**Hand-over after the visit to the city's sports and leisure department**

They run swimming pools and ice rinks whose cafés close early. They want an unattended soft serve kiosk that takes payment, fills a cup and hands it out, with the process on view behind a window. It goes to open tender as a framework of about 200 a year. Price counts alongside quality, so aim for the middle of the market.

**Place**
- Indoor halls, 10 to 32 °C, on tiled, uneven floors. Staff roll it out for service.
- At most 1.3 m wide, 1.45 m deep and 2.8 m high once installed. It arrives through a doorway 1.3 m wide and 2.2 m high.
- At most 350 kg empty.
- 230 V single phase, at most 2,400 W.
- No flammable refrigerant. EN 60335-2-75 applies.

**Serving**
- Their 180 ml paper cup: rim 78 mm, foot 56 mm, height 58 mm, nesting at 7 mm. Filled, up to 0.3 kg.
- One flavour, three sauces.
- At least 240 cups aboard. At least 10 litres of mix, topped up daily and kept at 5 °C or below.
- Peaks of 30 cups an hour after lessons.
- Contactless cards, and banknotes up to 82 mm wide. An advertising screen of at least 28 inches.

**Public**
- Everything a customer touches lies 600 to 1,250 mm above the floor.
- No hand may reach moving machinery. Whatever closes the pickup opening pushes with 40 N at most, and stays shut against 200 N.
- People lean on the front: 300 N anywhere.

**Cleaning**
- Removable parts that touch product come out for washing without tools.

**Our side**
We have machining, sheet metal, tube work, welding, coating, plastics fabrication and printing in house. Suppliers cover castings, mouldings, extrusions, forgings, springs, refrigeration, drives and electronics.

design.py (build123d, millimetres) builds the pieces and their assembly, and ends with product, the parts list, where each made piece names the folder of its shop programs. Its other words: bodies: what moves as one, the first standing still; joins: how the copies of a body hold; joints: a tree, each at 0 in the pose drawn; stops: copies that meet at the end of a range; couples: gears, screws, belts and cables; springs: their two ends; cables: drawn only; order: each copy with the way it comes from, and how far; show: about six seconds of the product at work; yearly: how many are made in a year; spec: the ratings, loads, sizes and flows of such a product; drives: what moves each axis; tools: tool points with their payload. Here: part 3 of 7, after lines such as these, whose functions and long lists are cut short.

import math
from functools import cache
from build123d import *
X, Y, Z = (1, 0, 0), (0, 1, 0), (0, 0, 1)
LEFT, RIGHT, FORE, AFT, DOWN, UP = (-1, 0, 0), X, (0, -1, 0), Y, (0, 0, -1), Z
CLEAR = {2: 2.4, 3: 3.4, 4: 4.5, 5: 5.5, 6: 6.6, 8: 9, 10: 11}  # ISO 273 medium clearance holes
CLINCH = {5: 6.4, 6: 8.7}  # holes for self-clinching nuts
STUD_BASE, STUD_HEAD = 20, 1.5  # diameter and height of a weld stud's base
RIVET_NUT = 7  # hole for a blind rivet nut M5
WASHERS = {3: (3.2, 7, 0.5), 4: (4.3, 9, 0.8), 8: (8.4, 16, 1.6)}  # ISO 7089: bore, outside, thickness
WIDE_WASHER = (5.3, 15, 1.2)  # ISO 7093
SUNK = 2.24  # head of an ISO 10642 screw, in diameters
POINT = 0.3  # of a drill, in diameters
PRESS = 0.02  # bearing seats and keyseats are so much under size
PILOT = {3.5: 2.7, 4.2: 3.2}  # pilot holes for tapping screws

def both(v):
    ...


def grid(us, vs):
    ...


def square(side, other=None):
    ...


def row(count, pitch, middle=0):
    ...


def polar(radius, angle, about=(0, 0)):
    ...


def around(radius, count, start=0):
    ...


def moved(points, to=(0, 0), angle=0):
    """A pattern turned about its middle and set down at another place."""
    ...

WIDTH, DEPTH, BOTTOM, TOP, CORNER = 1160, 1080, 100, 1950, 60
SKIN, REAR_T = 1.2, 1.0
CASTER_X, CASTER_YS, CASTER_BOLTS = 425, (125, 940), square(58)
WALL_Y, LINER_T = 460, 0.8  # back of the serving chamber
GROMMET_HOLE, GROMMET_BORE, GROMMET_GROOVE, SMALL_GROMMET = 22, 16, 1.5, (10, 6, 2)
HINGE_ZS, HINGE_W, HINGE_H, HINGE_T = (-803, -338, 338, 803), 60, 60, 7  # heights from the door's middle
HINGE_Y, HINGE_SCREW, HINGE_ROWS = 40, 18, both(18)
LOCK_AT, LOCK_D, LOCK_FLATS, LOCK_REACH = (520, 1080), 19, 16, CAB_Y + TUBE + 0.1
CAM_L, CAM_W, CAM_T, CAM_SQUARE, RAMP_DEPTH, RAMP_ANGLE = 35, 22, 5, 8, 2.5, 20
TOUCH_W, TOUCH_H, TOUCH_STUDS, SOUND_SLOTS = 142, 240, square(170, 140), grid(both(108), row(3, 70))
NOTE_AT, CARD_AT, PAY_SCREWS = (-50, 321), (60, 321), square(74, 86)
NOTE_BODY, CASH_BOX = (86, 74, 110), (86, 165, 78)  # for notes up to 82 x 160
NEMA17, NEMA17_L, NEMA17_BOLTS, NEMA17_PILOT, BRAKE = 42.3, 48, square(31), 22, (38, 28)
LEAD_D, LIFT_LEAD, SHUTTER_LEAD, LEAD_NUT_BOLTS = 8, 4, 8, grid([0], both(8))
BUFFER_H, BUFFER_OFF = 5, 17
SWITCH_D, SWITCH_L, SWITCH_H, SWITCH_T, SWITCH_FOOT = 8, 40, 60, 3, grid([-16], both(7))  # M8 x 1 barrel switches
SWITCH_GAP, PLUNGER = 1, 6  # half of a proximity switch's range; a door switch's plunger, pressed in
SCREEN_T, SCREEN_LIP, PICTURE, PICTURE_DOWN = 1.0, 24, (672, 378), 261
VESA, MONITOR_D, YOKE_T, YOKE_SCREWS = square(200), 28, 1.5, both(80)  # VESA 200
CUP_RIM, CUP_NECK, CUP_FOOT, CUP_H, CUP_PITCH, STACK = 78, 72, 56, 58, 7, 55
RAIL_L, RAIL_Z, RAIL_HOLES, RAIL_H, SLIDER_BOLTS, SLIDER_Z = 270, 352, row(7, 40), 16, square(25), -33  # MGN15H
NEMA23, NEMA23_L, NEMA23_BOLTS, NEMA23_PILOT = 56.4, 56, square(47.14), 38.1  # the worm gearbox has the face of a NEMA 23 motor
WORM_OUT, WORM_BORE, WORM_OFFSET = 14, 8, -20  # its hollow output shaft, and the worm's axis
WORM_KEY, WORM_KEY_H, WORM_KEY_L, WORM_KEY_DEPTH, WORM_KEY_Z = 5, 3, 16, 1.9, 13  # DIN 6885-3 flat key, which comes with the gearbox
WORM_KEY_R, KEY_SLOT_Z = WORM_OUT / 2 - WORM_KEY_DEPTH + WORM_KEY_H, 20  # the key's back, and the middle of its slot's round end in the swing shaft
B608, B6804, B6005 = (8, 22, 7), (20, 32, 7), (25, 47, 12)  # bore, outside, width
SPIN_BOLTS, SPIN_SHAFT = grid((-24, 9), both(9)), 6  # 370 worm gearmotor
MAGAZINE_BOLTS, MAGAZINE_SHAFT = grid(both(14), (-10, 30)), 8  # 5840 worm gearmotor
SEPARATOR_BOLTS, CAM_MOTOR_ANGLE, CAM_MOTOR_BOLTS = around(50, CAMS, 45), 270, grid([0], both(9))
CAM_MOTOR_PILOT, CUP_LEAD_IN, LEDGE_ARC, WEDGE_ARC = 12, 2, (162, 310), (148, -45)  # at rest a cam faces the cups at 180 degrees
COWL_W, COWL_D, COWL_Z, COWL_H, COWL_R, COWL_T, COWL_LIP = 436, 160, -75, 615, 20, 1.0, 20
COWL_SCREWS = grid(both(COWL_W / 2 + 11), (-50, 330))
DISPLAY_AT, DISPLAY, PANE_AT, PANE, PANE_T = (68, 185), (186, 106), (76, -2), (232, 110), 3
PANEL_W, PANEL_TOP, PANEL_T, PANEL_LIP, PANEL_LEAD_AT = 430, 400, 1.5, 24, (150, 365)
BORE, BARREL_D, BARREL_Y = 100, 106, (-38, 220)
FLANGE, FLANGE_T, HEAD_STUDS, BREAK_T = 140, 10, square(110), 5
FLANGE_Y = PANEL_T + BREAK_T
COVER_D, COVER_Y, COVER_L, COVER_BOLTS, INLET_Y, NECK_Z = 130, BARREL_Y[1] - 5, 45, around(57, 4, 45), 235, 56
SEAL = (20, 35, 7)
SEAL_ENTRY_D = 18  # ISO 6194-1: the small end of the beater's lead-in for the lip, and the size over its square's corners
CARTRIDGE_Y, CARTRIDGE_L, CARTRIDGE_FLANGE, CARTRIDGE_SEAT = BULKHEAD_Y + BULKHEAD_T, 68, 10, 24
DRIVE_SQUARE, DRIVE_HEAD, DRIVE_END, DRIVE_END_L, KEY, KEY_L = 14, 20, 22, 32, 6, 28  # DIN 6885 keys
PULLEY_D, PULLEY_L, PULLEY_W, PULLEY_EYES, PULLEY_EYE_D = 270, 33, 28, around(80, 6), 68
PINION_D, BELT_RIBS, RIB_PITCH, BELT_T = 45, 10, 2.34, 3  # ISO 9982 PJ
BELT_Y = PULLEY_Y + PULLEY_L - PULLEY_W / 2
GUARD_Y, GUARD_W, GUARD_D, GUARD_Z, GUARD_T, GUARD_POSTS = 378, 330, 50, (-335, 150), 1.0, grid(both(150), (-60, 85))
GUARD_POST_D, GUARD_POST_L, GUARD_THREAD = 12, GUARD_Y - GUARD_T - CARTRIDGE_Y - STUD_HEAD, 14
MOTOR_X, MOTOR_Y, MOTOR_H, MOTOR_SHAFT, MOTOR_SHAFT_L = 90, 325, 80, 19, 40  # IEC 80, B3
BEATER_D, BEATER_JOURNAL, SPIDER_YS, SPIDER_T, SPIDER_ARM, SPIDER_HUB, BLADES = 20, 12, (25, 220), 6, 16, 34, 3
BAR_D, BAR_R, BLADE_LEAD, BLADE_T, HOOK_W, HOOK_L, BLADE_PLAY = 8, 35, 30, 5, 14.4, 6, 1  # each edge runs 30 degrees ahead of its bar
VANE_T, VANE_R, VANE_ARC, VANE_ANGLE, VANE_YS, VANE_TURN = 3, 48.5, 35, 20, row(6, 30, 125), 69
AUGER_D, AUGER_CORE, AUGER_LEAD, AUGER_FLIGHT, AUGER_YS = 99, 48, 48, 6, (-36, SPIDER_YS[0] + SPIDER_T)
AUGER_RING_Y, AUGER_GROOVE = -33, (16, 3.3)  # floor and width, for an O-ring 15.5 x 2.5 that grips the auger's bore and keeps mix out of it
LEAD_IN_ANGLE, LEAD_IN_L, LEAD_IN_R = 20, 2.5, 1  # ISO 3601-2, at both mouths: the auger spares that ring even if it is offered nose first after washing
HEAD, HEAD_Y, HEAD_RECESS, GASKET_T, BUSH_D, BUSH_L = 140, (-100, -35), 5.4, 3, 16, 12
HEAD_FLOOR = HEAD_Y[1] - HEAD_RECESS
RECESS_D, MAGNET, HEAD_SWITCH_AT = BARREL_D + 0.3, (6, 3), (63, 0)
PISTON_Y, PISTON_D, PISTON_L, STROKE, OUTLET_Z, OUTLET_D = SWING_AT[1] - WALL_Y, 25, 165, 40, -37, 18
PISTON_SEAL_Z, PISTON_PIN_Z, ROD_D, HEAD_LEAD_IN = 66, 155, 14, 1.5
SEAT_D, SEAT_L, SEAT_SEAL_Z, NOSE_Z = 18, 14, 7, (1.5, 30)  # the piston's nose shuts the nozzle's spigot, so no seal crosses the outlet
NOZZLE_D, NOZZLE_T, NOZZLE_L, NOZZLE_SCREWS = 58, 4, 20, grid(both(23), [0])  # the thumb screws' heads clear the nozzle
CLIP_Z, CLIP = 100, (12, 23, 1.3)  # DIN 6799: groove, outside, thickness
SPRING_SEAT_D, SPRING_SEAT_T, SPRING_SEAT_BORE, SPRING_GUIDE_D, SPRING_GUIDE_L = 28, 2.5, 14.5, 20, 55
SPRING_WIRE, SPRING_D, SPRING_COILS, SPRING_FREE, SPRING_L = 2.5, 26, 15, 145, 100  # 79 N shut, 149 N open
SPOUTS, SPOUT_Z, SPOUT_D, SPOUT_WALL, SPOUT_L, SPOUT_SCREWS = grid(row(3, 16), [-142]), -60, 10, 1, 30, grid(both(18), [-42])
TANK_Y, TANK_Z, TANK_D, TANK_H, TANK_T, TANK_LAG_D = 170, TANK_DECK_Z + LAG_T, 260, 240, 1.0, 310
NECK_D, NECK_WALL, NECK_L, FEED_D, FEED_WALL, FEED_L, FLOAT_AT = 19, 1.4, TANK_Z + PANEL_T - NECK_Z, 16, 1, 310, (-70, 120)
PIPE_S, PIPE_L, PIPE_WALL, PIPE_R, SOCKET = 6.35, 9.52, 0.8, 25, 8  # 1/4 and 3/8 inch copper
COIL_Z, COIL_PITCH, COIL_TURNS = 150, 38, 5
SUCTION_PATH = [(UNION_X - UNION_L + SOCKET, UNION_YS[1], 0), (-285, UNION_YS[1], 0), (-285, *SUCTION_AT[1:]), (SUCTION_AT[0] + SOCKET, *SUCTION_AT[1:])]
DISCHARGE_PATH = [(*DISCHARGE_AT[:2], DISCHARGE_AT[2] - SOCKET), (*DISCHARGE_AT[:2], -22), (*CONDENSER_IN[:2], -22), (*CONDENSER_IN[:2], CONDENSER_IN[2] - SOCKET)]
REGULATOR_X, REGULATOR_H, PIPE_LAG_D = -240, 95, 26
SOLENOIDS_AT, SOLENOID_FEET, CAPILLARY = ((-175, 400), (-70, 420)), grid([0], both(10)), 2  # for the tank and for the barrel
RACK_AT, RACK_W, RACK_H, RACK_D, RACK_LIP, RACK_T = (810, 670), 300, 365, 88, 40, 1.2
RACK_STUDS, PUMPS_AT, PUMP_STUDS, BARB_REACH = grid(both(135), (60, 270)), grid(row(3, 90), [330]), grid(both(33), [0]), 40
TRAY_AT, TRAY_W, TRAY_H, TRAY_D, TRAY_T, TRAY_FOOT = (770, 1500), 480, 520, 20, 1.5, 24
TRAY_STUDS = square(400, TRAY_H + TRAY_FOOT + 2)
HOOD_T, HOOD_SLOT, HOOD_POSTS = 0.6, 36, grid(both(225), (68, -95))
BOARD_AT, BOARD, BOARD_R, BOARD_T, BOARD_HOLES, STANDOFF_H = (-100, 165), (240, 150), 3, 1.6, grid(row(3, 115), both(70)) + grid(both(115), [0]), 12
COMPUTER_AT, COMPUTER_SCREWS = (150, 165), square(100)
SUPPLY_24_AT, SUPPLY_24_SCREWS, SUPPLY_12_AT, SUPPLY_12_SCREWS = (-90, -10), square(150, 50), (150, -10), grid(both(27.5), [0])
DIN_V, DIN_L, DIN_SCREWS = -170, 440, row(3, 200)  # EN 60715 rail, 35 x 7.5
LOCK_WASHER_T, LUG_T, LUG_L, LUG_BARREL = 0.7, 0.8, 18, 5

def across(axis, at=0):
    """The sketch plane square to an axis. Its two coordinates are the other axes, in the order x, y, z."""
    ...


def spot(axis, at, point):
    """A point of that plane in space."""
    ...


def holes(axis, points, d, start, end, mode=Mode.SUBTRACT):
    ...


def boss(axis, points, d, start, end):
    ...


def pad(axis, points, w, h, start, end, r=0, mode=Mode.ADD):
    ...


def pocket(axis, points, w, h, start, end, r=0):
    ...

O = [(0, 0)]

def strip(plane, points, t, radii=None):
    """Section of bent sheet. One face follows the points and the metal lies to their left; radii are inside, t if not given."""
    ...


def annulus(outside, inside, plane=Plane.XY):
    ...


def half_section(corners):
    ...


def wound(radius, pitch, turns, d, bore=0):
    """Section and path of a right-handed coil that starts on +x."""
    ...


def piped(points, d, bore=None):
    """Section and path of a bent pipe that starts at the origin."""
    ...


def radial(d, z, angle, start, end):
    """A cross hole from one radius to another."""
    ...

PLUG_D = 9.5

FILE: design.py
def make_union_plug():
    """Closes the inlet union round the capillary."""
    with BuildPart() as plug:
        extrude(annulus(PLUG_D, CAPILLARY + 0.1), amount=SOCKET)
    return plug.part


COVER_FLOOR = COVER_L - 12
BARREL_COVER = [(BARREL_D + 0.2, 0, 0.5), (COVER_D, 0, 2), (COVER_D, COVER_L, 0.5), (B6005[1] - 0.05, COVER_L), (B6005[1] - 0.05, COVER_L + 5, 0.5), (BEATER_D + 2, COVER_L + 5, 0.5),
                (BEATER_D + 2, COVER_FLOOR + SEAL[2]), (SEAL[1], COVER_FLOOR + SEAL[2]), (SEAL[1], COVER_FLOOR, 0.8), (BORE, COVER_FLOOR), (BORE, 5), (BARREL_D + 0.2, 5)]


def make_barrel_cover():
    inlet = [(0, INLET_Y - COVER_Y)]
    with BuildPart() as cover:
        revolve(half_section(BARREL_COVER), axis=Axis.Z)
        holes("y", inlet, NECK_D + 0.1, -COVER_D, -NECK_Z)
        holes("y", inlet, 12, -COVER_D, 0)
        holes("z", COVER_BOLTS, 6, COVER_L - 12, COVER_L)
        holes("x", [(0, INLET_Y - COVER_Y)], 6, COVER_D / 2 - 8, COVER_D)  # temperature probe
    return cover.part


DRIVE_SEAT, DRIVE_FLOAT = B6005[1] - PRESS, 0.5  # the rear bearing stands so far off its shoulder
CARTRIDGE = [(DRIVE_SEAT, 0, 0.6), (COVER_D, 0, 0.5), (COVER_D, CARTRIDGE_FLANGE, 0.5), (66, CARTRIDGE_FLANGE), (66, CARTRIDGE_L, 1), (DRIVE_SEAT, CARTRIDGE_L, 0.6),
             (DRIVE_SEAT, CARTRIDGE_L - B6005[2] - DRIVE_FLOAT), (42, CARTRIDGE_L - B6005[2] - DRIVE_FLOAT), (42, CARTRIDGE_SEAT + B6005[2]), (DRIVE_SEAT, CARTRIDGE_SEAT + B6005[2])]


def make_bearing_cartridge():
    with BuildPart() as cartridge:
        revolve(half_section(CARTRIDGE), axis=Axis.Z)
        holes("z", COVER_BOLTS, CLEAR[6], 0, CARTRIDGE_FLANGE)
        holes("y", [(0, 15)], 6, 0, COVER_D)  # a leak past the seal drains here, into the drip tray
    return cartridge.part


DRIVE_SPACER = (32, B6005[0] + 0.2, CARTRIDGE_L - CARTRIDGE_SEAT - 2 * B6005[2])


def make_drive_spacer():
    """The pulley's screw clamps both inner rings through it, and not through the balls."""
    with BuildPart() as spacer:
        extrude(annulus(*DRIVE_SPACER[:2]), amount=DRIVE_SPACER[2])
    return spacer.part


DRIVE_NOSE, DRIVE_TAIL, SOCKET_L = CARTRIDGE_SEAT - DRIVE_HEAD, CARTRIDGE_L + DRIVE_END_L, 16
SOCKET_W, SOCKET_END, DRIVE_TAP_Z = DRIVE_SQUARE + 0.2, DRIVE_NOSE + SOCKET_L + 4, DRIVE_TAIL - 20
DRIVE_SHAFT = [(0, SOCKET_END + POINT * SOCKET_W), (SOCKET_W, SOCKET_END), (SOCKET_W, DRIVE_NOSE, 0.5), (31, DRIVE_NOSE, 0.5), (31, CARTRIDGE_SEAT),
               (B6005[0] + 0.01, CARTRIDGE_SEAT), (B6005[0] + 0.01, CARTRIDGE_L - 1, 0.5), (DRIVE_END - 0.02, CARTRIDGE_L - 1), (DRIVE_END - 0.02, DRIVE_TAIL, 0.5), (8, DRIVE_TAIL), (8, DRIVE_TAP_Z), (0, DRIVE_TAP_Z)]
KEY_Z, KEY_DEPTH = CARTRIDGE_L + DRIVE_END_L / 2, 3.5


def make_drive_shaft():
    with BuildPart() as shaft:
        revolve(half_section(DRIVE_SHAFT), axis=Axis.Z)
        pocket("z", O, SOCKET_W, SOCKET_W, DRIVE_NOSE, DRIVE_NOSE + SOCKET_L)
        with BuildSketch(across("x", DRIVE_END / 2 - KEY_DEPTH)):
            with Locations((0, KEY_Z)):
                SlotOverall(KEY_L, KEY - PRESS, rotation=90)
        extrude(amount=KEY, mode=Mode.SUBTRACT)
    return shaft.part


BEATER_PULLEY = [(DRIVE_END, 0, 0.6), (31, 0), (31, PULLEY_L - PULLEY_W), (PULLEY_D, PULLEY_L - PULLEY_W, 0.5), (PULLEY_D, PULLEY_L, 0.5), (DRIVE_END, PULLEY_L, 0.6)]
KEYWAY = 2.8  # above the bore


def make_beater_pulley():
    """The belt's ribs run on its plain rim."""
    with BuildPart() as pulley:
        revolve(half_section(BEATER_PULLEY), axis=Axis.Z)
        holes("z", PULLEY_EYES, PULLEY_EYE_D, 0, PULLEY_L)
        pocket("z", [(DRIVE_END / 2 + KEYWAY - 3, 0)], 6, KEY, 0, PULLEY_L)
    return pulley.part


RIB_ZS, RIB_DEPTH, RIB_FOOT = row(BELT_RIBS, RIB_PITCH, BELT_Y - MOTOR_Y), 2, 0.4
RIB_MOUTH, PINION_SET_Z = RIB_FOOT + 2 * RIB_DEPTH * math.tan(math.radians(20)), 8
MOTOR_PULLEY = [(MOTOR_SHAFT, 0, 0.6), (PINION_D, 0, 0.5), (PINION_D, MOTOR_SHAFT_L - 2, 0.5), (MOTOR_SHAFT, MOTOR_SHAFT_L - 2, 0.6)]


def make_motor_pulley():
    floor = PINION_D - 2 * RIB_DEPTH
    with BuildPart() as pulley:
        revolve(half_section(MOTOR_PULLEY), axis=Axis.Z)
        for z in RIB_ZS:
            groove = [(PINION_D, z - RIB_MOUTH / 2), (floor, z - RIB_FOOT / 2), (floor, z + RIB_FOOT / 2), (PINION_D, z + RIB_MOUTH / 2)]
            revolve(half_section(groove), axis=Axis.Z, mode=Mode.SUBTRACT)
        pocket("z", [(MOTOR_SHAFT / 2 + KEYWAY - 3, 0)], 6, KEY, 0, MOTOR_SHAFT_L)
        radial(6, PINION_SET_Z, 90, 0, PINION_D)
    return pulley.part


BEATER_STEP = CARTRIDGE_Y + DRIVE_NOSE
BEATER_END, BEATER_CONE = BEATER_STEP + SOCKET_L - 2, BEATER_STEP - (BEATER_D - SEAL_ENTRY_D) / 2 / math.tan(math.radians(LEAD_IN_ANGLE))
BEATER_FRONT, BEATER_SHOULDER = HEAD_FLOOR - BUSH_L + 2, HEAD_FLOOR + 1.5  # the end play outlasts the weldment's tolerance
BEATER_SHAFT = [(0, BEATER_FRONT), (BEATER_JOURNAL - 0.2, BEATER_FRONT, 1), (BEATER_JOURNAL - 0.2, BEATER_SHOULDER), (BEATER_D, BEATER_SHOULDER, 0.5),
                (BEATER_D, BEATER_CONE), (SEAL_ENTRY_D, BEATER_STEP), (SEAL_ENTRY_D, BEATER_END, 1), (0, BEATER_END)]


def make_belt_guard():
    half, t, (low, high) = GUARD_W / 2, GUARD_T, GUARD_Z
    with BuildPart() as guard:
        extrude(strip(across("z", low), [(half, -GUARD_D), (half, 0), (-half, 0), (-half, -GUARD_D)], t), amount=high - 2 * t - 1 - low, dir=Z)
        extrude(strip(across("x"), [(0, 0), (0, high), (-GUARD_D, high)], t), amount=half - 2 * t - 1, both=True)
        holes("y", GUARD_POSTS, 7.5, -t, 0)
    return guard.part


def make_guard_post():
    with BuildPart() as post:
        boss("z", O, GUARD_POST_D, 0, GUARD_POST_L)
        holes("z", O, 6, 0, GUARD_THREAD)
        holes("z", O, 6, GUARD_POST_L - GUARD_THREAD, GUARD_POST_L)
    return post.part


def make_beater_shaft():
    """Goes in against the rear seal's lip after each washing: the square slips through, and the cone behind it opens the lip."""
    with BuildPart() as shaft:
        revolve(half_section(BEATER_SHAFT), axis=Axis.Z)
        fillet(shaft.edges().filter_by_position(Axis.Z, BEATER_CONE - 0.01, BEATER_CONE + 0.01), LEAD_IN_R)
        seal_groove(AUGER_RING_Y, *AUGER_GROOVE)
        with BuildSketch(across("z", BEATER_STEP)):
            Circle(BEATER_D)
            Rectangle(DRIVE_SQUARE, DRIVE_SQUARE, mode=Mode.SUBTRACT)
        extrude(amount=SOCKET_L, mode=Mode.SUBTRACT)
    return shaft.part


def make_spider():
    with BuildPart() as spider:
        with BuildSketch():
            Circle(SPIDER_HUB / 2)
            with PolarLocations(0, BLADES):
                RectangleRounded(BAR_R + BAR_D, SPIDER_ARM, 3, align=(Align.MIN, Align.CENTER))
        extrude(amount=SPIDER_T)
        holes("z", O, BEATER_D + 0.2, 0, SPIDER_T)
        holes("z", around(BAR_R, BLADES), BAR_D + 0.2, 0, SPIDER_T)
    return spider.part


BAR_L = SPIDER_YS[1] - SPIDER_YS[0] + SPIDER_T


def make_blade_bar():
    """A blade hooks on it between the spiders."""
    with BuildPart() as bar:
        boss("z", O, BAR_D, 0, BAR_L)
    return bar.part


VANE_ROOT = ((8.8, -5.8), (BEATER_D / 2 + 0.05, 0), (8.8, 5.8))  # fits the shaft when the vane is tilted


def make_pusher_vane():
    """Six of them stand between the blades as a right-handed flight, which carries the product forward to the auger."""
    rim = [polar(VANE_R, angle) for angle in (-VANE_ARC, 0, VANE_ARC)]
    with BuildPart() as vane:
        with BuildSketch():
            with BuildLine():
                ThreePointArc(*VANE_ROOT)
                ThreePointArc(*rim)
                Line(VANE_ROOT[0], rim[0])
                Line(VANE_ROOT[2], rim[2])
            make_face()
        extrude(amount=VANE_T / 2, both=True)
    return vane.part


AUGER_BORE, AUGER_PLAY, AUGER_START = BEATER_D + 0.2, 0.6, AUGER_YS[0] - AUGER_LEAD / 2
BLUNT_W, BLUNT_DEPTH, BLUNT_THICK = 20, 5, 1.2  # each end of the flight is cut away about where it thins out to this
BLUNT_RS = (AUGER_CORE + BLUNT_W - 1) / 2, (AUGER_D + BLUNT_W) / 2
BLUNT_ANGLES = [360 * (y + side * (AUGER_FLIGHT / 2 - BLUNT_THICK) - AUGER_START) / AUGER_LEAD for y, side in zip(AUGER_YS, (-1, 1))]
AUGER_SEAT, AUGER_MOUTH = SPIDER_HUB + AUGER_PLAY, AUGER_BORE + 2 * LEAD_IN_L * math.tan(math.radians(LEAD_IN_ANGLE))
BACK_LEAD_IN = [(AUGER_MOUTH, SPIDER_YS[0]), (AUGER_BORE, SPIDER_YS[0] - LEAD_IN_L)]
NOSE_LEAD_IN = [(AUGER_BORE, BEATER_SHOULDER + LEAD_IN_L), (AUGER_MOUTH, BEATER_SHOULDER)]
AUGER_WAY = [(AUGER_SEAT, AUGER_YS[1]), (AUGER_SEAT, SPIDER_YS[0]), *BACK_LEAD_IN, *NOSE_LEAD_IN]
AUGER_BLANK = [(AUGER_CORE, BEATER_SHOULDER), (AUGER_CORE, AUGER_YS[0]), (AUGER_D, AUGER_YS[0]), (AUGER_D, AUGER_YS[1]), *AUGER_WAY]


def make_auger():
    """A closed flight out to the barrel's wall, which presses the product through the head. The front spider's arms drive it."""
    front, back = AUGER_YS
    with BuildPart() as auger:
        boss("z", O, AUGER_CORE, AUGER_START - AUGER_FLIGHT, back + AUGER_LEAD)
        for angle in range(0, 720, 180):
            start = Pos(0, 0, AUGER_START + AUGER_LEAD * angle / 360) * Rot(0, 0, angle)
            path = Edge.make_helix(AUGER_LEAD, AUGER_LEAD / 2, AUGER_CORE / 2).moved(start)
            with BuildSketch(Plane(start * Plane.XZ.location)):
                with Locations((AUGER_CORE / 2 - 1, 0)):
                    Rectangle((AUGER_D - AUGER_CORE) / 2 + 1, AUGER_FLIGHT, align=(Align.MIN, Align.CENTER))
            sweep(path=path, is_frenet=True)
        holes("z", O, 2 * AUGER_D, front, back, Mode.INTERSECT)
        boss("z", O, AUGER_CORE, BEATER_SHOULDER, front)
        revolve(half_section([(0, back), *AUGER_WAY, (0, BEATER_SHOULDER)]), axis=Axis.Z, mode=Mode.SUBTRACT)
        fillet(auger.edges().filter_by(GeomType.CIRCLE).filter_by(lambda e: e.radius < AUGER_MOUTH / 2 + 0.01), LEAD_IN_R)
        for angle, end in zip(BLUNT_ANGLES, AUGER_YS):
            with BuildSketch(across("z", end)):
                SlotArc(Edge.make_line(*[polar(r, angle) for r in BLUNT_RS]), BLUNT_W)
            extrude(amount=BLUNT_DEPTH, both=True, mode=Mode.SUBTRACT)
        with BuildSketch(across("z", back - SPIDER_T)):
            with PolarLocations(0, BLADES):
                Rectangle(AUGER_D, SPIDER_ARM + AUGER_PLAY, align=(Align.MIN, Align.CENTER))
        extrude(amount=SPIDER_T, mode=Mode.SUBTRACT)
    return auger.part


BLADE_EDGE = Vector(polar(BORE / 2, BLADE_LEAD)) - Vector(BAR_R, 0)
BLADE_REACH, BLADE_ANGLE, HOOK_BORE = BLADE_EDGE.length, math.degrees(math.atan2(BLADE_EDGE.Y, BLADE_EDGE.X)), BAR_D + 0.4
BLADE_L = SPIDER_YS[1] - SPIDER_YS[0] - SPIDER_T - 2 * BLADE_PLAY
BLADE_SECTION = [(-HOOK_L, -HOOK_W / 2), (3, -HOOK_W / 2), (12, -BLADE_T / 2), (BLADE_REACH - 6, -BLADE_T / 2), (BLADE_REACH, 0), (BLADE_REACH, 0.4),
                 (BLADE_REACH - 8, BLADE_T / 2), (12, BLADE_T / 2), (3, HOOK_W / 2), (-HOOK_L, HOOK_W / 2)]


def make_scraper_blade():
    """Swings on its bar. Its edge leads, so the product presses it on the wall; it lifts off for washing once the beater is out."""
    with BuildPart() as blade:
        with BuildSketch():
            Polygon(*BLADE_SECTION, align=None)
            with Locations((-HOOK_L, 0)):
                SlotCenterToCenter(2 * HOOK_L, HOOK_BORE, mode=Mode.SUBTRACT)
        extrude(amount=BLADE_L)
    return blade.part


def make_head():
    """The dispensing head, with its origin on the cylinder's axis."""
    front, back = HEAD_Y
    with BuildPart() as head:
        with BuildSketch(across("y", front)):
            RectangleRounded(HEAD, HEAD, 12)
        extrude(amount=back - front, dir=Y)
        holes("y", O, RECESS_D, HEAD_FLOOR, back)
        holes("y", [HEAD_SWITCH_AT], MAGNET[0] + 0.1, back - MAGNET[1], back)
        holes("y", O, BUSH_D, HEAD_FLOOR - BUSH_L, back)
        holes("z", [(0, PISTON_Y)], PISTON_D, -HEAD / 2, HEAD / 2)
        chamfer(head.edges().filter_by(GeomType.CIRCLE).filter_by(lambda e: abs(e.radius - PISTON_D / 2) < 0.01), HEAD_LEAD_IN)
        holes("y", [(0, OUTLET_Z)], OUTLET_D, PISTON_Y, back)
        holes("y", HEAD_STUDS, CLEAR[8], front, back)
        holes("z", moved(NOZZLE_SCREWS, (0, PISTON_Y)), 4, -HEAD / 2, 12 - HEAD / 2)
        holes("y", SPOUT_SCREWS, 4, front, front + 12)
    return head.part


def make_head_gasket():
    with BuildPart() as gasket:
        extrude(annulus(BARREL_D, BORE - 4), amount=GASKET_T)
    return gasket.part


BEATER_BUSH = [(BEATER_JOURNAL, 0), (BUSH_D - 0.1, 0, 0.6), (BUSH_D - 0.1, BUSH_L), (BEATER_JOURNAL, BUSH_L, 0.6)]


def make_beater_bush():
    """Floats in the head, and comes out for washing."""
    with BuildPart() as bush:
        revolve(half_section(BEATER_BUSH), axis=Axis.Z)
    return bush.part


STUD_IN, STUD_OUT, STUD_SEAT = FLANGE_Y + FLANGE_T - 1, HEAD_Y[0] - 14, HEAD_Y[1] + 2
HEAD_STUD = [(0, STUD_OUT), (8, STUD_OUT, 0.8), (8, STUD_SEAT), (14, STUD_SEAT, 0.5), (14, 0, 0.5), (6.2, 0), (6.2, 2.5), (8, 2.5, 0.6), (8, STUD_IN, 0.8), (0, STUD_IN)]


def make_head_stud():
    """Screws into the flange through the front panel. Its collar stands clear of the head, so the hand nuts squeeze the gasket wherever the barrel ends."""
    with BuildPart() as stud:
        revolve(half_section(HEAD_STUD), axis=Axis.Z)
        holes("x", [(0, STUD_SEAT / 2)], 4, -7, 7)  # for a tommy bar
    return stud.part


SEAL_GROOVE, NOSE_GROOVE = (20.8, 3.3), (14.6, 2.7)  # floor and width, for O-rings 20 x 2.5 and 14 x 2
ROD_SLOT, ROD_SLOT_Z = ROD_D + 0.4, PISTON_PIN_Z - 10
PISTON = [(0, NOSE_Z[0]), (SEAT_D - 0.2, NOSE_Z[0], 0.8), (SEAT_D - 0.2, NOSE_Z[1]), (PISTON_D - 0.2, NOSE_Z[1], 0.8), (PISTON_D - 0.2, PISTON_L, 0.8), (0, PISTON_L)]


def seal_groove(z, floor, width):
    extrude(annulus(2 * PISTON_D, floor, across("z", z)), amount=width / 2, both=True, mode=Mode.SUBTRACT)


def make_piston():
    """Its fork is open to front and back: with the pin out, the head slides off the rod."""
    with BuildPart() as piston:
        revolve(half_section(PISTON), axis=Axis.Z)
        seal_groove(SEAT_SEAL_Z, *NOSE_GROOVE)
        seal_groove(PISTON_SEAL_Z, *SEAL_GROOVE)
        pocket("z", O, ROD_SLOT, 2 * PISTON_D, ROD_SLOT_Z, PISTON_L)
        holes("x", [(0, PISTON_PIN_Z)], 6.1, -PISTON_D, PISTON_D)
    return piston.part


def make_valve_spring():
    """Runs the actuator back and shuts the valve when its power goes."""
    with BuildPart() as spring:
        extrude(annulus(SPRING_D, SPRING_D - 2 * SPRING_WIRE), amount=SPRING_L)
    return spring.part

SPRING_SEAT_L = SPRING_SEAT_T + SPRING_GUIDE_L
SPRING_SEAT = [(SPRING_SEAT_BORE, 0), (SPRING_SEAT_D, 0), (SPRING_SEAT_D, SPRING_SEAT_T, 0.3), (SPRING_GUIDE_D, SPRING_SEAT_T), (SPRING_GUIDE_D, SPRING_SEAT_L - 4),
               (SPRING_GUIDE_D - 2.5, SPRING_SEAT_L), (SPRING_SEAT_BORE, SPRING_SEAT_L)]


def make_spring_seat():
    """Stands on the rod's clip. Its sleeve keeps the long spring straight, and the coils slide on over its taper."""
    with BuildPart() as seat:
        revolve(half_section(SPRING_SEAT), axis=Axis.Z)
    return seat.part


STAR_BORE = 11
STAR = [polar(STAR_BORE / 2 if k % 2 else SEAT_D / 2 - 0.2, 30 * k) for k in range(12)]
NOZZLE_BODY = [(STAR_BORE, -NOZZLE_L), (23, -NOZZLE_L, 0.5), (30, -NOZZLE_T), (NOZZLE_D, -NOZZLE_T, 0.5), (NOZZLE_D, 0, 0.5),
               (PISTON_D - 0.2, 0), (PISTON_D - 0.2, SEAT_L, 0.5), (SEAT_D + 2.4, SEAT_L), (SEAT_D, SEAT_L - 3), (SEAT_D, 0), (STAR_BORE, 0)]


def make_nozzle():
    with BuildPart() as nozzle:
        revolve(half_section(NOZZLE_BODY), axis=Axis.Z)
        seal_groove(SEAT_SEAL_Z, *SEAL_GROOVE)
        with BuildSketch():
            Polygon(*STAR, align=None)
        extrude(amount=-NOZZLE_L, mode=Mode.SUBTRACT)
        holes("z", NOZZLE_SCREWS, CLEAR[4], -NOZZLE_T, 0)
    return nozzle.part


def make_spout_bracket():
    with BuildPart() as bracket:
        extrude(strip(across("x"), [(SPOUTS[0][1] - 11, SPOUT_Z), (HEAD_Y[0], SPOUT_Z), (HEAD_Y[0], SPOUT_SCREWS[0][1] + 9)], PANEL_T), amount=27, both=True)
        holes("z", SPOUTS, SPOUT_D + 0.2, SPOUT_Z, SPOUT_Z + PANEL_T)
        holes("y", SPOUT_SCREWS, CLEAR[4], HEAD_Y[0] - PANEL_T, HEAD_Y[0])
    return bracket.part


def make_spout():
    with BuildPart() as spout:
        extrude(annulus(SPOUT_D, SPOUT_D - 2 * SPOUT_WALL), amount=SPOUT_L)
    return spout.part


def make_tank_neck():
    with BuildPart() as neck:
        extrude(annulus(NECK_D, NECK_D - 2 * NECK_WALL), amount=NECK_L)
    return neck.part


def make_tank_bottom():
    with BuildPart() as bottom:
        with BuildSketch():
            Circle(TANK_D / 2)
        extrude(amount=PANEL_T)
        holes("z", [(0, INLET_Y - TANK_Y)], NECK_D + 0.2, 0, PANEL_T)
        holes("z", moved([FLOAT_AT], (0, -TANK_Y)), 10.3, 0, PANEL_T)
    return bottom.part


def make_tank_shell():
    with BuildPart() as shell:
        extrude(annulus(TANK_D, TANK_D - 2 * TANK_T), amount=TANK_H)
    return shell.part


LID_BORE, LID_SKIRT, LID_R = TANK_D + 4, 12, 2


def make_tank_lid():
    """Its origin is in the middle of its inside; the skirt points along z."""
    with BuildPart() as lid:
        revolve(strip(Plane.XZ, [(LID_BORE / 2, LID_SKIRT), (LID_BORE / 2, 0), (CLEAR[8] / 2, 0)], TANK_T, [LID_R]), axis=Axis.Z)
    return lid.part


FEED_HOLE_Z = TANK_Z + 14 - NECK_Z


def make_feed_tube():
    """Mix runs in through the side hole, and air from the top."""
    with BuildPart() as tube:
        extrude(annulus(FEED_D, FEED_D - 2 * FEED_WALL), amount=FEED_L)
        holes("x", [(0, FEED_HOLE_Z)], 4, 0, FEED_D)
    return tube.part


COIL_R = (TANK_D + PIPE_S) / 2 + 0.05


def make_tank_coil():
    with BuildPart() as coil:
        sweep(*wound(COIL_R, COIL_PITCH, COIL_TURNS, PIPE_S, PIPE_S - 2 * PIPE_WALL), is_frenet=True)
    return coil.part


def make_suction_pipe():
    with BuildPart() as pipe:
        sweep(*piped(SUCTION_PATH, PIPE_L))
        holes("z", [(REGULATOR_X - SUCTION_PATH[0][0], 0)], PIPE_S + 0.05, 0, PIPE_L)  # the tank's return joins here
    return pipe.part


def make_discharge_pipe():
    with BuildPart() as pipe:
        sweep(*piped(DISCHARGE_PATH, PIPE_S))
    return pipe.part


def make_cowl():
    half, lip = COWL_W / 2, -LINER_T - COWL_T
    path = [(-half - COWL_LIP, lip), (-half, lip), (-half, -COWL_D), (half, -COWL_D), (half, lip), (half + COWL_LIP, lip)]
    with BuildPart() as cowl:
        extrude(strip(across("z", COWL_Z), path, COWL_T, [COWL_T, COWL_R - COWL_T, COWL_R - COWL_T, COWL_T]), amount=COWL_H, dir=Z)
        pocket("y", [DISPLAY_AT], *DISPLAY, -COWL_D, COWL_T - COWL_D, 2)
        pocket("y", [PANE_AT], *PANE, -COWL_D, COWL_T - COWL_D, 6)
        holes("y", COWL_SCREWS, CLEAR[6], lip, 0)
    return cowl.part


def make_cowl_top():
    with BuildPart() as top:
        with BuildSketch() as outline:
            with Locations((0, -COWL_D)):
                Rectangle(COWL_W, COWL_D - LINER_T - 0.5, align=(Align.CENTER, Align.MIN))
            fillet(outline.vertices().group_by(Axis.Y)[0], COWL_R)
        extrude(amount=COWL_T)
    return top.part


def make_cowl_pane():
    with BuildPart() as pane:
        with BuildSketch(across("y")):
            RectangleRounded(PANE[0] + 12, PANE[1] + 20, 4)
        extrude(amount=PANE_T, dir=Y)
    return pane.part


def make_sauce_rack():
    """Its origin is on the wall's side, under the middle of its floor."""
    half, t = RACK_W / 2, RACK_T
    with BuildPart() as rack:
        extrude(strip(across("x"), [(RACK_LIP, RACK_D), (0, RACK_D), (0, 0), (RACK_H, 0)], t), amount=half - 2 * t - 1, both=True)
        extrude(strip(across("z", 2 * t + 1), [(-half, RACK_LIP), (-half, 0), (half, 0), (half, RACK_LIP)], t), amount=RACK_D - 4 * t - 2, dir=Z)
        holes("z", RACK_STUDS, 8, 0, t)
    return rack.part


# ---------------------------------------------------------------- electrics
TRAY_SCREWS_4 = moved(COMPUTER_SCREWS, COMPUTER_AT) + moved(SUPPLY_24_SCREWS, SUPPLY_24_AT)


def make_tray():
    half, foot = TRAY_H / 2, TRAY_T - TRAY_D
    with BuildPart() as tray:
        path = [(half + TRAY_FOOT, foot), (half, foot), (half, 0), (-half, 0), (-half, foot), (-half - TRAY_FOOT, foot)]
        extrude(strip(across("x"), path, TRAY_T), amount=TRAY_W / 2, both=True)
        holes("z", TRAY_STUDS, 8, -TRAY_D, foot)
        holes("z", moved(BOARD_HOLES, BOARD_AT), 4.2, -TRAY_T, 0)
        holes("z", TRAY_SCREWS_4, CLEAR[4], -TRAY_T, 0)
        holes("z", moved(SUPPLY_12_SCREWS, SUPPLY_12_AT), CLEAR[3], -TRAY_T, 0)
        holes("z", grid(DIN_SCREWS, [DIN_V]), PILOT[4.2], -TRAY_T, 0)
    return tray.part


HOOD_Z = STUD_HEAD + GUARD_POST_L + HOOD_T


def make_tray_hood():
    """Keeps hands and splashes from the mains gear. The looms leave toward the liner, and the mains leads through a slot below."""
    u, v, t = TRAY_W / 2 - 2, TRAY_H / 2 - 4, HOOD_T
    with BuildPart() as hood:
        extrude(strip(across("x"), [(v, 0.5), (v, HOOD_Z), (-v, HOOD_Z), (-v, HOOD_SLOT)], t), amount=u - 2 * t - 1, both=True)
        extrude(strip(across("y"), [(u, 0.5), (u, HOOD_Z), (0, HOOD_Z)], t), amount=v - 2 * t - 1, both=True)
        holes("z", HOOD_POSTS, 7.5, HOOD_Z - t, HOOD_Z)
    return hood.part


def make_controller_board():
    with BuildPart() as board:
        with BuildSketch():
            RectangleRounded(*BOARD, BOARD_R)
        extrude(amount=BOARD_T)
        holes("z", BOARD_HOLES, 3.2, 0, BOARD_T)
    return board.part


# ---------------------------------------------------------------- standard parts
HEADS = {"Cap screw": {2: (3.8, 2), 3: (5.5, 3), 4: (7, 4), 5: (8.5, 5), 6: (10, 6), 8: (13, 8)},
         "Button screw": {3: (5.7, 1.65), 4: (7.6, 2.2), 5: (9.5, 2.75), 6: (10.5, 3.3), 8: (14, 4.4)}, "Tapping screw": {3.5: (6.6, 2.9), 4.2: (8, 3.5)}}
NUTS = {"Nut": {3: (5.5, 2.4), 4: (7, 3.2), 5: (8, 4.7), 6: (10, 5.2), 8: (13, 6.8)}, "Thin nut": {8: (13, 4), 10: (16, 5)}}
CLINCH_BODY = {5: (8.7, 2), 6: (11, 4)}
STANDARDS = {"Cap screw": "ISO4762", "Button screw": "ISO7380", "Sunk screw": "ISO10642", "Set screw": "ISO4026", "Tapping screw": "TAPPING", "Nut": "ISO4032",
             "Thin nut": "ISO4035", "Washer": "ISO7089", "Clinch nut": "CLINCH", "Standoff": "STANDOFF"}


def named(name):
    """Kind, diameter and length of a fastener, such as Cap screw M4x10."""
    kind, _, size = name.rpartition(" ")
    d, _, length = size.lstrip("M").partition("x")
    return kind, float(d), float(length or 0)


def hexagon(flats, start, end, mode=Mode.ADD):
    with BuildSketch(across("z", start)) as plan:
        RegularPolygon(flats / 2, 6, major_radius=False)
    extrude(plan.sketch, amount=end - start, mode=mode)


@cache
def make_fastener(name):
    kind, d, length = named(name)
    with BuildPart() as fastener:
        if kind in HEADS:
            head, high = HEADS[kind][d]
            crown = (head, high, 0.1 * d) if kind == "Cap screw" else (head, high, 0.7 * high)
            revolve(half_section([(0, -length), (d, -length, 0.12 * d), (d, 0), (head, 0), crown, (0, high)]), axis=Axis.Z)
            hexagon(0.55 * d, 0.4 * high, high, Mode.SUBTRACT)
        elif kind == "Sunk screw":
            revolve(half_section([(0, -length), (d, -length, 0.1 * d), (d, -0.62 * d), (SUNK * d, 0), (0, 0)]), axis=Axis.Z)
            hexagon(0.6 * d, -0.45 * d, 0, Mode.SUBTRACT)
        elif kind == "Set screw":
            revolve(half_section([(0, -length), (d, -length, 0.12 * d), (d, 0), (0, 0)]), axis=Axis.Z)
            hexagon(d / 2, -d, 0, Mode.SUBTRACT)
        elif kind == "Mirror screw":
            with BuildSketch(Plane.XZ):
                with BuildLine():
                    Polyline((0, 7), (0, -length), (d / 2, -length), (d / 2, 0), (10, 0), (10, 2.5))
                    RadiusArc((10, 2.5), (0, 7), -13.4)
                make_face()
            revolve(axis=Axis.Z)
        elif kind == "Thumb screw":
            revolve(half_section([(0, -length), (d, -length, 0.1 * d), (d, 0), (10, 0), (10, 7), (16, 7, 0.4), (16, 11, 0.4), (0, 11)]), axis=Axis.Z)
        elif kind in NUTS:
            hexagon(NUTS[kind][d][0], 0, NUTS[kind][d][1])
            holes("z", O, d, 0, 2 * d)
        elif kind in ("Washer", "Wide washer"):
            bore, outside, thick = WASHERS[d] if kind == "Washer" else WIDE_WASHER
            extrude(annulus(outside, bore), amount=thick)
        elif kind == "Rivet nut":
            revolve(half_section([(d, -12), (RIVET_NUT, -12, 0.4), (RIVET_NUT, 0), (10, 0), (10, 1), (d + 0.4, 1), (d + 0.4, -5), (d, -5)]), axis=Axis.Z)
        elif kind == "Lock washer":
            extrude(annulus(11, d + 0.4), amount=LOCK_WASHER_T)
        elif kind == "Ring lug":
            pad("z", [(LUG_L / 2, 0)], LUG_L / 2, LUG_BARREL - 1, 0, LUG_T)
            extrude(annulus(2 * d, d + 0.4), amount=LUG_T)
            boss("x", [(0, LUG_BARREL / 2 + 0.1)], LUG_BARREL, LUG_L / 2, LUG_L)
        elif kind == "Clinch nut":
            body, high = CLINCH_BODY[d]
            revolve(half_section([(d, -0.9), (CLINCH[d], -0.9), (CLINCH[d], 0), (body, 0), (body, high), (d, high)]), axis=Axis.Z)
        elif kind == "Standoff":
            extrude(annulus(4.2, d), amount=length)
        else:  # weld stud
            revolve(half_section([(0, -STUD_HEAD), (STUD_BASE, -STUD_HEAD), (STUD_BASE, 0), (d, 0), (d, length, 0.1 * d), (0, length)]), axis=Axis.Z)
    return fastener.part


def make_bearing_ring(size, inner):
    bore, outside, width = size
    shoulder = bore + 0.32 * (outside - bore)
    with BuildPart() as ring:
        extrude(annulus(shoulder, bore) if inner else annulus(outside, shoulder + 0.1), amount=width)
        if not inner:  # its shields lie a little below the faces
            holes("z", O, outside - 0.3 * (outside - bore), 0, 0.3)
            holes("z", O, outside - 0.3 * (outside - bore), width - 0.3, width)
    return ring.part


def make_ring(outside, inside, height):
    with BuildPart() as ring:
        extrude(annulus(outside, inside), amount=height)
    return ring.part


def make_o_ring(bore, cord):
    with BuildPart() as ring:
        Torus((bore + cord) / 2, cord / 2)
    return ring.part


def make_pin(d, length):
    with BuildPart() as pin:
        boss("z", O, d, 0, length)
    return pin.part


def make_e_clip():
    groove, outside, thick = CLIP
    with BuildPart() as clip:
        extrude(annulus(outside, groove), amount=thick)
        pocket("z", [(outside / 2, 0)], outside, 0.85 * groove, 0, thick)
    return clip.part


def make_buffer(d=10, high=BUFFER_H):
    with BuildPart() as buffer:
        revolve(half_section([(0, 0), (d, 0), (0.84 * d, -high), (0, -high)]), axis=Axis.Z)
    return buffer.part


def make_grommet(hole=GROMMET_HOLE, bore=GROMMET_BORE, groove=GROMMET_GROOVE):
    with BuildPart() as grommet:
        head = [(bore, 2, 0.8), (hole + 6, 2, 1), (hole + 6, 0), (hole, 0)]
        barb = [(hole, -groove), (hole + 1.6, -groove), (hole - 1, -5), (bore, -5, 0.8)]
        revolve(half_section(head + barb), axis=Axis.Z)
    return grommet.part


def make_loom_ring(w, h):
    with BuildPart() as ring:
        pad("y", [(0, h / 2)], w, h, -8, 8, 4)
        pocket("y", [(0, h / 2)], w - 6, h - 6, -8, 8, 2)
    return ring.part


def make_slab(w, h, t, r=0):
    with BuildPart() as slab:
        pad("z", O, w, h, 0, t, r)
    return slab.part


# ---------------------------------------------------------------- bought units
CASTER_WHEEL_D, CASTER_SKIRT, CASTER_STEM = 56, 10 - BOTTOM, 12
CASTER_FOOT, CASTER_WHEEL, CASTER_DIAL = (-18, 0), (42, CASTER_WHEEL_D / 2 - BOTTOM), (-52, -44)


def king_pin(mode):
    holes("z", O, 12, -22, -10, mode)
    holes("z", O, 18, -25, -22, mode)


def make_caster_plate():
    with BuildPart() as plate:
        pad("z", O, 73, 73, -6, 0, 7)
        boss("z", O, 58, -10, -6)
        king_pin(Mode.ADD)
        holes("z", CASTER_BOLTS, 7, -6, 0)
    return plate.part


def make_caster_body():
    x, z = CASTER_WHEEL
    with BuildPart() as body:
        boss("z", O, 64, -36, -10)
        boss("z", [CASTER_FOOT], 66, CASTER_SKIRT, -30)
        with BuildSketch(across("y")):
            Polygon((0, -30), (0, z - 14), (x, z - 15), (x + 13, z - 6), (x + 13, z + 9), (26, -30), align=None)
        extrude(amount=19, both=True)
        pocket("y", [CASTER_WHEEL], CASTER_WHEEL_D + 3, CASTER_WHEEL_D + 6, -13, 13)
        holes("z", [CASTER_FOOT], 56, CASTER_SKIRT, CASTER_DIAL[1])
        pocket("z", [(CASTER_FOOT[0] - 10, 0)], 52, 70, -70, CASTER_DIAL[1])  # the thumb reaches the dial here
        boss("z", [(CASTER_FOOT[0] - 29.5, 0)], 6, -72, -40)
        boss("y", [CASTER_WHEEL], 8, -21, 21)
        holes("z", [CASTER_FOOT], CASTER_STEM, CASTER_DIAL[1], -18)
        king_pin(Mode.SUBTRACT)
    return body.part


def make_caster_wheel():
    with BuildPart() as wheel:
        boss("y", [CASTER_WHEEL], CASTER_WHEEL_D, -12, 12)
        fillet(wheel.edges().filter_by(GeomType.CIRCLE), 3)
        holes("y", [CASTER_WHEEL], 8, -12, 12)
    return wheel.part


def make_caster_foot():
    with BuildPart() as foot:
        boss("z", [CASTER_FOOT], 50, CASTER_SKIRT - 2, CASTER_DIAL[0])
        boss("z", [CASTER_FOOT], CASTER_STEM, CASTER_DIAL[0], -20)
    return foot.part


def make_caster_dial():
    with BuildPart() as dial:
        boss("z", [CASTER_FOOT], 50, *CASTER_DIAL)
        holes("z", moved(around(26, 10), CASTER_FOOT), 8, *CASTER_DIAL)
        holes("z", [CASTER_FOOT], CASTER_STEM, *CASTER_DIAL)
    return dial.part


def make_hinge_leaf(side):
    """side 1: the fixed leaf, with the pin; side -1: the door's leaf. The pin lies in the leaves' outer face."""
    half, third = HINGE_H / 2, HINGE_H / 6
    with BuildPart() as leaf:
        pad("x", [(side * (HINGE_W / 4 + 0.25), 0)], HINGE_W / 2 - 0.5, HINGE_H, 0, HINGE_T, 3)
        holes("z", O, 10.4, -half, half)
        for low, high in ((-half, -third - 0.1), (third + 0.1, half)) if side > 0 else ((-third, third),):
            boss("z", O, 10, low, high)
            pad("z", [(3, side * 4.5)], 6, 8, low, high)
        boss("z", O, 5, -half, half) if side > 0 else holes("z", O, 5.1, -half, half)
        with Locations(*[Plane(spot("x", 0, at), z_dir=LEFT) for at in grid([side * HINGE_SCREW], HINGE_ROWS)]):
            CounterSinkHole(CLEAR[5] / 2, SUNK * 5 / 2, counter_sink_angle=90)
    return leaf.part


def make_lock_body(reach):
    with BuildPart() as body:
        with BuildSketch():
            Circle(LOCK_D / 2)
            Rectangle(LOCK_FLATS, 2 * LOCK_D, mode=Mode.INTERSECT)
        extrude(amount=-reach + 0.1)
        pad("z", O, 40, 70, 0, 12, 8)
        fillet(body.faces().sort_by(Axis.Z)[-1].edges(), 3)
        holes("z", O, 13.1, -reach, 12)
    return body.part


def make_lock_plug(reach):
    with BuildPart() as plug:
        boss("z", O, 13, -reach, 12)
        boss("z", O, 26, 12, 22)
        chamfer(plug.faces().sort_by(Axis.Z)[-1].edges(), 1.5)
        pad("z", O, CAM_SQUARE, CAM_SQUARE, -reach - CAM_T + 0.2, -reach)
        holes("z", O, 5, -reach - CAM_T, -reach + 8)
        pocket("z", O, 2, 9, 14, 22)  # keyway
    return plug.part


def make_lock_nut():
    with BuildPart() as nut:
        hexagon(23, 0, 4)
        holes("z", O, LOCK_D, 0, 4)
    return nut.part


def make_barrel_switch(length=SWITCH_L):
    with BuildPart() as switch:
        revolve(half_section([(0, 0), (SWITCH_D, 0, 0.5), (SWITCH_D, -length), (5, -length), (5, -length - 3), (0, -length - 3)]), axis=Axis.Z)
    return switch.part


def make_door_switch():
    with BuildPart() as switch:
        add(make_barrel_switch())
        boss("z", O, 4, 0, PLUNGER)
    return switch.part


def make_screw_stepper():
    with BuildPart() as motor:
        pad("z", O, NEMA17, NEMA17, -NEMA17_L, 0)
        chamfer(motor.edges().filter_by(Axis.Z), 4)
        boss("z", O, NEMA17_PILOT - 0.04, 0, 2)
        boss("z", O, BRAKE[0], -NEMA17_L - BRAKE[1], -NEMA17_L)
        pad("x", [(0, 8 - NEMA17_L)], 16, 9, NEMA17 / 2, NEMA17 / 2 + 6)  # socket
        holes("z", O, LEAD_D + 0.1, -40, 2)
        holes("z", O, 22.1, -34.05, -7.95)  # round the rotor
        holes("z", NEMA17_BOLTS, 3, -6, 0)
    return motor.part


def make_lead_screw(length):
    crest = LEAD_D - 0.1  # as a rolled thread comes
    with BuildPart() as screw:
        revolve(half_section([(0, -40), (LEAD_D, -40), (LEAD_D, -34), (22, -34), (22, -8), (LEAD_D, -8), (LEAD_D, 2), (crest, 2), (crest, length, 1), (0, length)]), axis=Axis.Z)
    return screw.part


def make_lead_nut():
    with BuildPart() as nut:
        revolve(half_section([(LEAD_D, -3.5), (22, -3.5), (22, 0), (10.2, 0), (10.2, 10, 0.3), (LEAD_D, 10)]), axis=Axis.Z)
        holes("z", LEAD_NUT_BOLTS, 3, -3.5, 0)
    return nut.part


def make_lift_rail():
    with BuildPart() as rail:
        pad("z", [(0, -5)], 15, 10, -RAIL_L / 2, RAIL_L / 2)
        holes("z", grid(both(7.5), [-7]), 3, -RAIL_L / 2, RAIL_L / 2)
        holes("y", grid([0], RAIL_HOLES), 3.5, -10, 0)
        holes("y", grid([0], RAIL_HOLES), 6, -10, -5.5)
    return rail.part


def make_lift_slider():
    with BuildPart() as slider:
        pad("z", [(0, 6 - RAIL_H)], 32, 12, -29.4, 29.4)
        pocket("z", [(0, -5)], 15.1, 10.1, -30, 30)
        boss("z", grid(both(7.5), [-7]), 2.9, -29.4, 29.4)
        holes("y", SLIDER_BOLTS, 3, -RAIL_H, 4 - RAIL_H)
    return slider.part


WORM_MOTOR_X, WORM_MOTOR_Z = -NEMA23 / 2 - 8, -NEMA23_L / 2


def make_swing_stator():
    """The worm gearbox, with its stepper at the side."""
    with BuildPart() as motor:
        pad("z", O, NEMA23, NEMA23, -NEMA23_L, 0, 3)
        pocket("z", square(NEMA23), 19.5, 19.5, -NEMA23_L, -5, 4)
        boss("x", [(WORM_OFFSET / 4, WORM_MOTOR_Z)], 26, WORM_MOTOR_X, 0)
        pad("x", [(WORM_OFFSET, WORM_MOTOR_Z)], NEMA17, NEMA17, WORM_MOTOR_X - NEMA17_L, WORM_MOTOR_X, 4)
        boss("z", O, NEMA23_PILOT - 0.05, 0, 1.6)
        holes("z", O, WORM_OUT + 0.1, -NEMA23_L, 2)
        holes("z", NEMA23_BOLTS, 5.2, -5, 0)
    return motor.part


def make_swing_rotor():
    """The hollow output shaft, with its key."""
    with BuildPart() as rotor:
        extrude(annulus(WORM_OUT - 0.02, WORM_BORE, across("z", -NEMA23_L - 2)), amount=NEMA23_L + 24)
        with BuildSketch(across("x", WORM_KEY_R - WORM_KEY_H)):
            with Locations((0, WORM_KEY_Z)):
                SlotOverall(WORM_KEY_L, WORM_KEY - 0.02, rotation=90)
        extrude(amount=WORM_KEY_H)
    return rotor.part


def make_spin_motor():
    with BuildPart() as motor:
        pad("z", [(-8, 0)], 46, 32, -22, 0, 3)
        boss("x", [(0, -12.5)], 24.4, -62, -31)
        holes("z", O, SPIN_SHAFT + 0.1, -15, 0)
        holes("z", SPIN_BOLTS, 3, -7, 0)
    return motor.part


def make_flatted_shaft(d, start, end, flat_from):
    with BuildPart() as shaft:
        boss("z", O, d - 0.02, start, end)
        pocket("z", [(d / 2 + 0.5, 0)], 2, d, flat_from, end)
    return shaft.part


def make_magazine_motor():
    with BuildPart() as motor:
        pad("z", [(0, 9)], 40, 58, -33, 0, 4)
        boss("y", [(0, -17)], 31, 38, 95)
        holes("z", O, MAGAZINE_SHAFT + 0.1, -22, 0)
        holes("z", MAGAZINE_BOLTS, 4, -9, 0)
    return motor.part


def make_cam_motor():
    with BuildPart() as motor:
        boss("z", O, 22, -52, 0)
        boss("z", O, CAM_MOTOR_PILOT, 0, 1.2)
        holes("z", O, 4.1, -10, 2)
        holes("z", CAM_MOTOR_BOLTS, 2, -5, 0)
    return motor.part


def make_knob(stud):
    """Star knob: with an M6 stud, or else with a blind M8 thread."""
    with BuildPart() as knob:
        boss("z", O, 17, 0, 12)
        boss("z", O, 38, 12, 24)
        holes("z", around(24, 5), 18, 12, 24)
        boss("z", O, 6, -12, 0) if stud else holes("z", O, 8, 0, 18)
    return knob.part


def make_cup(count=1):
    """A paper cup, or a stack of them."""
    rims = [p for z in range(CUP_H, CUP_H + count * CUP_PITCH, CUP_PITCH) for p in ((CUP_NECK, z - 3), (CUP_RIM, z - 3), (CUP_RIM, z), (CUP_NECK, z))][:-1]
    top = rims[-1][1]
    with BuildPart() as cup:
        revolve(half_section([(0, 0), (CUP_FOOT, 0), *rims, (CUP_NECK - 0.6, top), (CUP_FOOT - 1, top - CUP_H + 1), (0, top - CUP_H + 1)]), axis=Axis.Z)
    return cup.part


def make_monitor():
    with BuildPart() as monitor:
        pad("z", O, 700, 396, -SCREEN_T - 10, -SCREEN_T)
        pad("z", O, 420, 260, -SCREEN_T - MONITOR_D, -SCREEN_T - 10, 10)
        holes("z", VESA, 6, -SCREEN_T - MONITOR_D, -SCREEN_T - MONITOR_D + 10)
    return monitor.part


TOUCH_FLANGE = -SKIN - STUD_HEAD


def make_touch_screen():
    with BuildPart() as screen:
        pad("z", O, TOUCH_W - 0.6, TOUCH_H - 0.6, TOUCH_FLANGE, 0.5, 2)
        pad("z", O, 188, TOUCH_H + 2, TOUCH_FLANGE - 2, TOUCH_FLANGE, 3)
        pad("z", [(0, -17)], 140, 190, -19, TOUCH_FLANGE - 2, 4)
        holes("z", TOUCH_STUDS, 5, TOUCH_FLANGE - 2, TOUCH_FLANGE)
    return screen.part


CASH_RAIL = ((40, 4, 2 - NOTE_BODY[1] / 2), (56, 4, 6 - NOTE_BODY[1] / 2))  # width, height and middle of a tee's stem and head


def make_note_reader():
    with BuildPart() as reader:
        pad("z", O, 100, 116, 0, 6, 3)
        pad("z", O, *NOTE_BODY[:2], -NOTE_BODY[2], 0, 2)
        for w, h, y in CASH_RAIL:
            pocket("z", [(0, y)], w + 0.1, h, -NOTE_BODY[2], CASH_BOX[2] - NOTE_BODY[2])
        pocket("z", O, 92, 100, 5.5, 6, 2)
        pocket("z", [(0, -10)], 84, 3, 1, 6)  # note slot
        holes("z", PAY_SCREWS, 3, 0, 5.2)
    return reader.part


def make_cash_box():
    """Stacks the notes. It slides onto the reader from behind, and locks there with its own key."""
    back, front, middle = -NOTE_BODY[2], CASH_BOX[2] - NOTE_BODY[2], -(NOTE_BODY[1] + CASH_BOX[1]) / 2
    with BuildPart() as box:
        pad("z", [(0, middle)], *CASH_BOX[:2], back, front, 2)
        for w, h, y in CASH_RAIL:
            pad("z", [(0, y)], w, h, back, front)
        boss("z", [(0, middle + 50)], 20, back - 5, back)  # lock
        pad("z", [(0, middle)], 50, 8, back - 14, back, 3)  # grip
    return box.part


def make_card_reader():
    with BuildPart() as reader:
        pad("z", O, 88, 102, 0, 36, 8)
        fillet(reader.faces().sort_by(Axis.Z)[-1].edges(), 5)
        pocket("z", [(0, 14)], 60, 44, 35.5, 36, 2)  # display
        pocket("z", [(0, -32)], 56, 2, 15, 36)  # card slot
        boss("z", O, 14, -8, 0)
        holes("z", PAY_SCREWS, 3, 0, 7)
    return reader.part


def make_display():
    with BuildPart() as display:
        pad("y", O, DISPLAY[0] - 0.6, DISPLAY[1] - 0.6, -COWL_T, 0, 2)
        pad("y", O, DISPLAY[0] + 24, DISPLAY[1] + 24, 0, 12, 3)
    return display.part
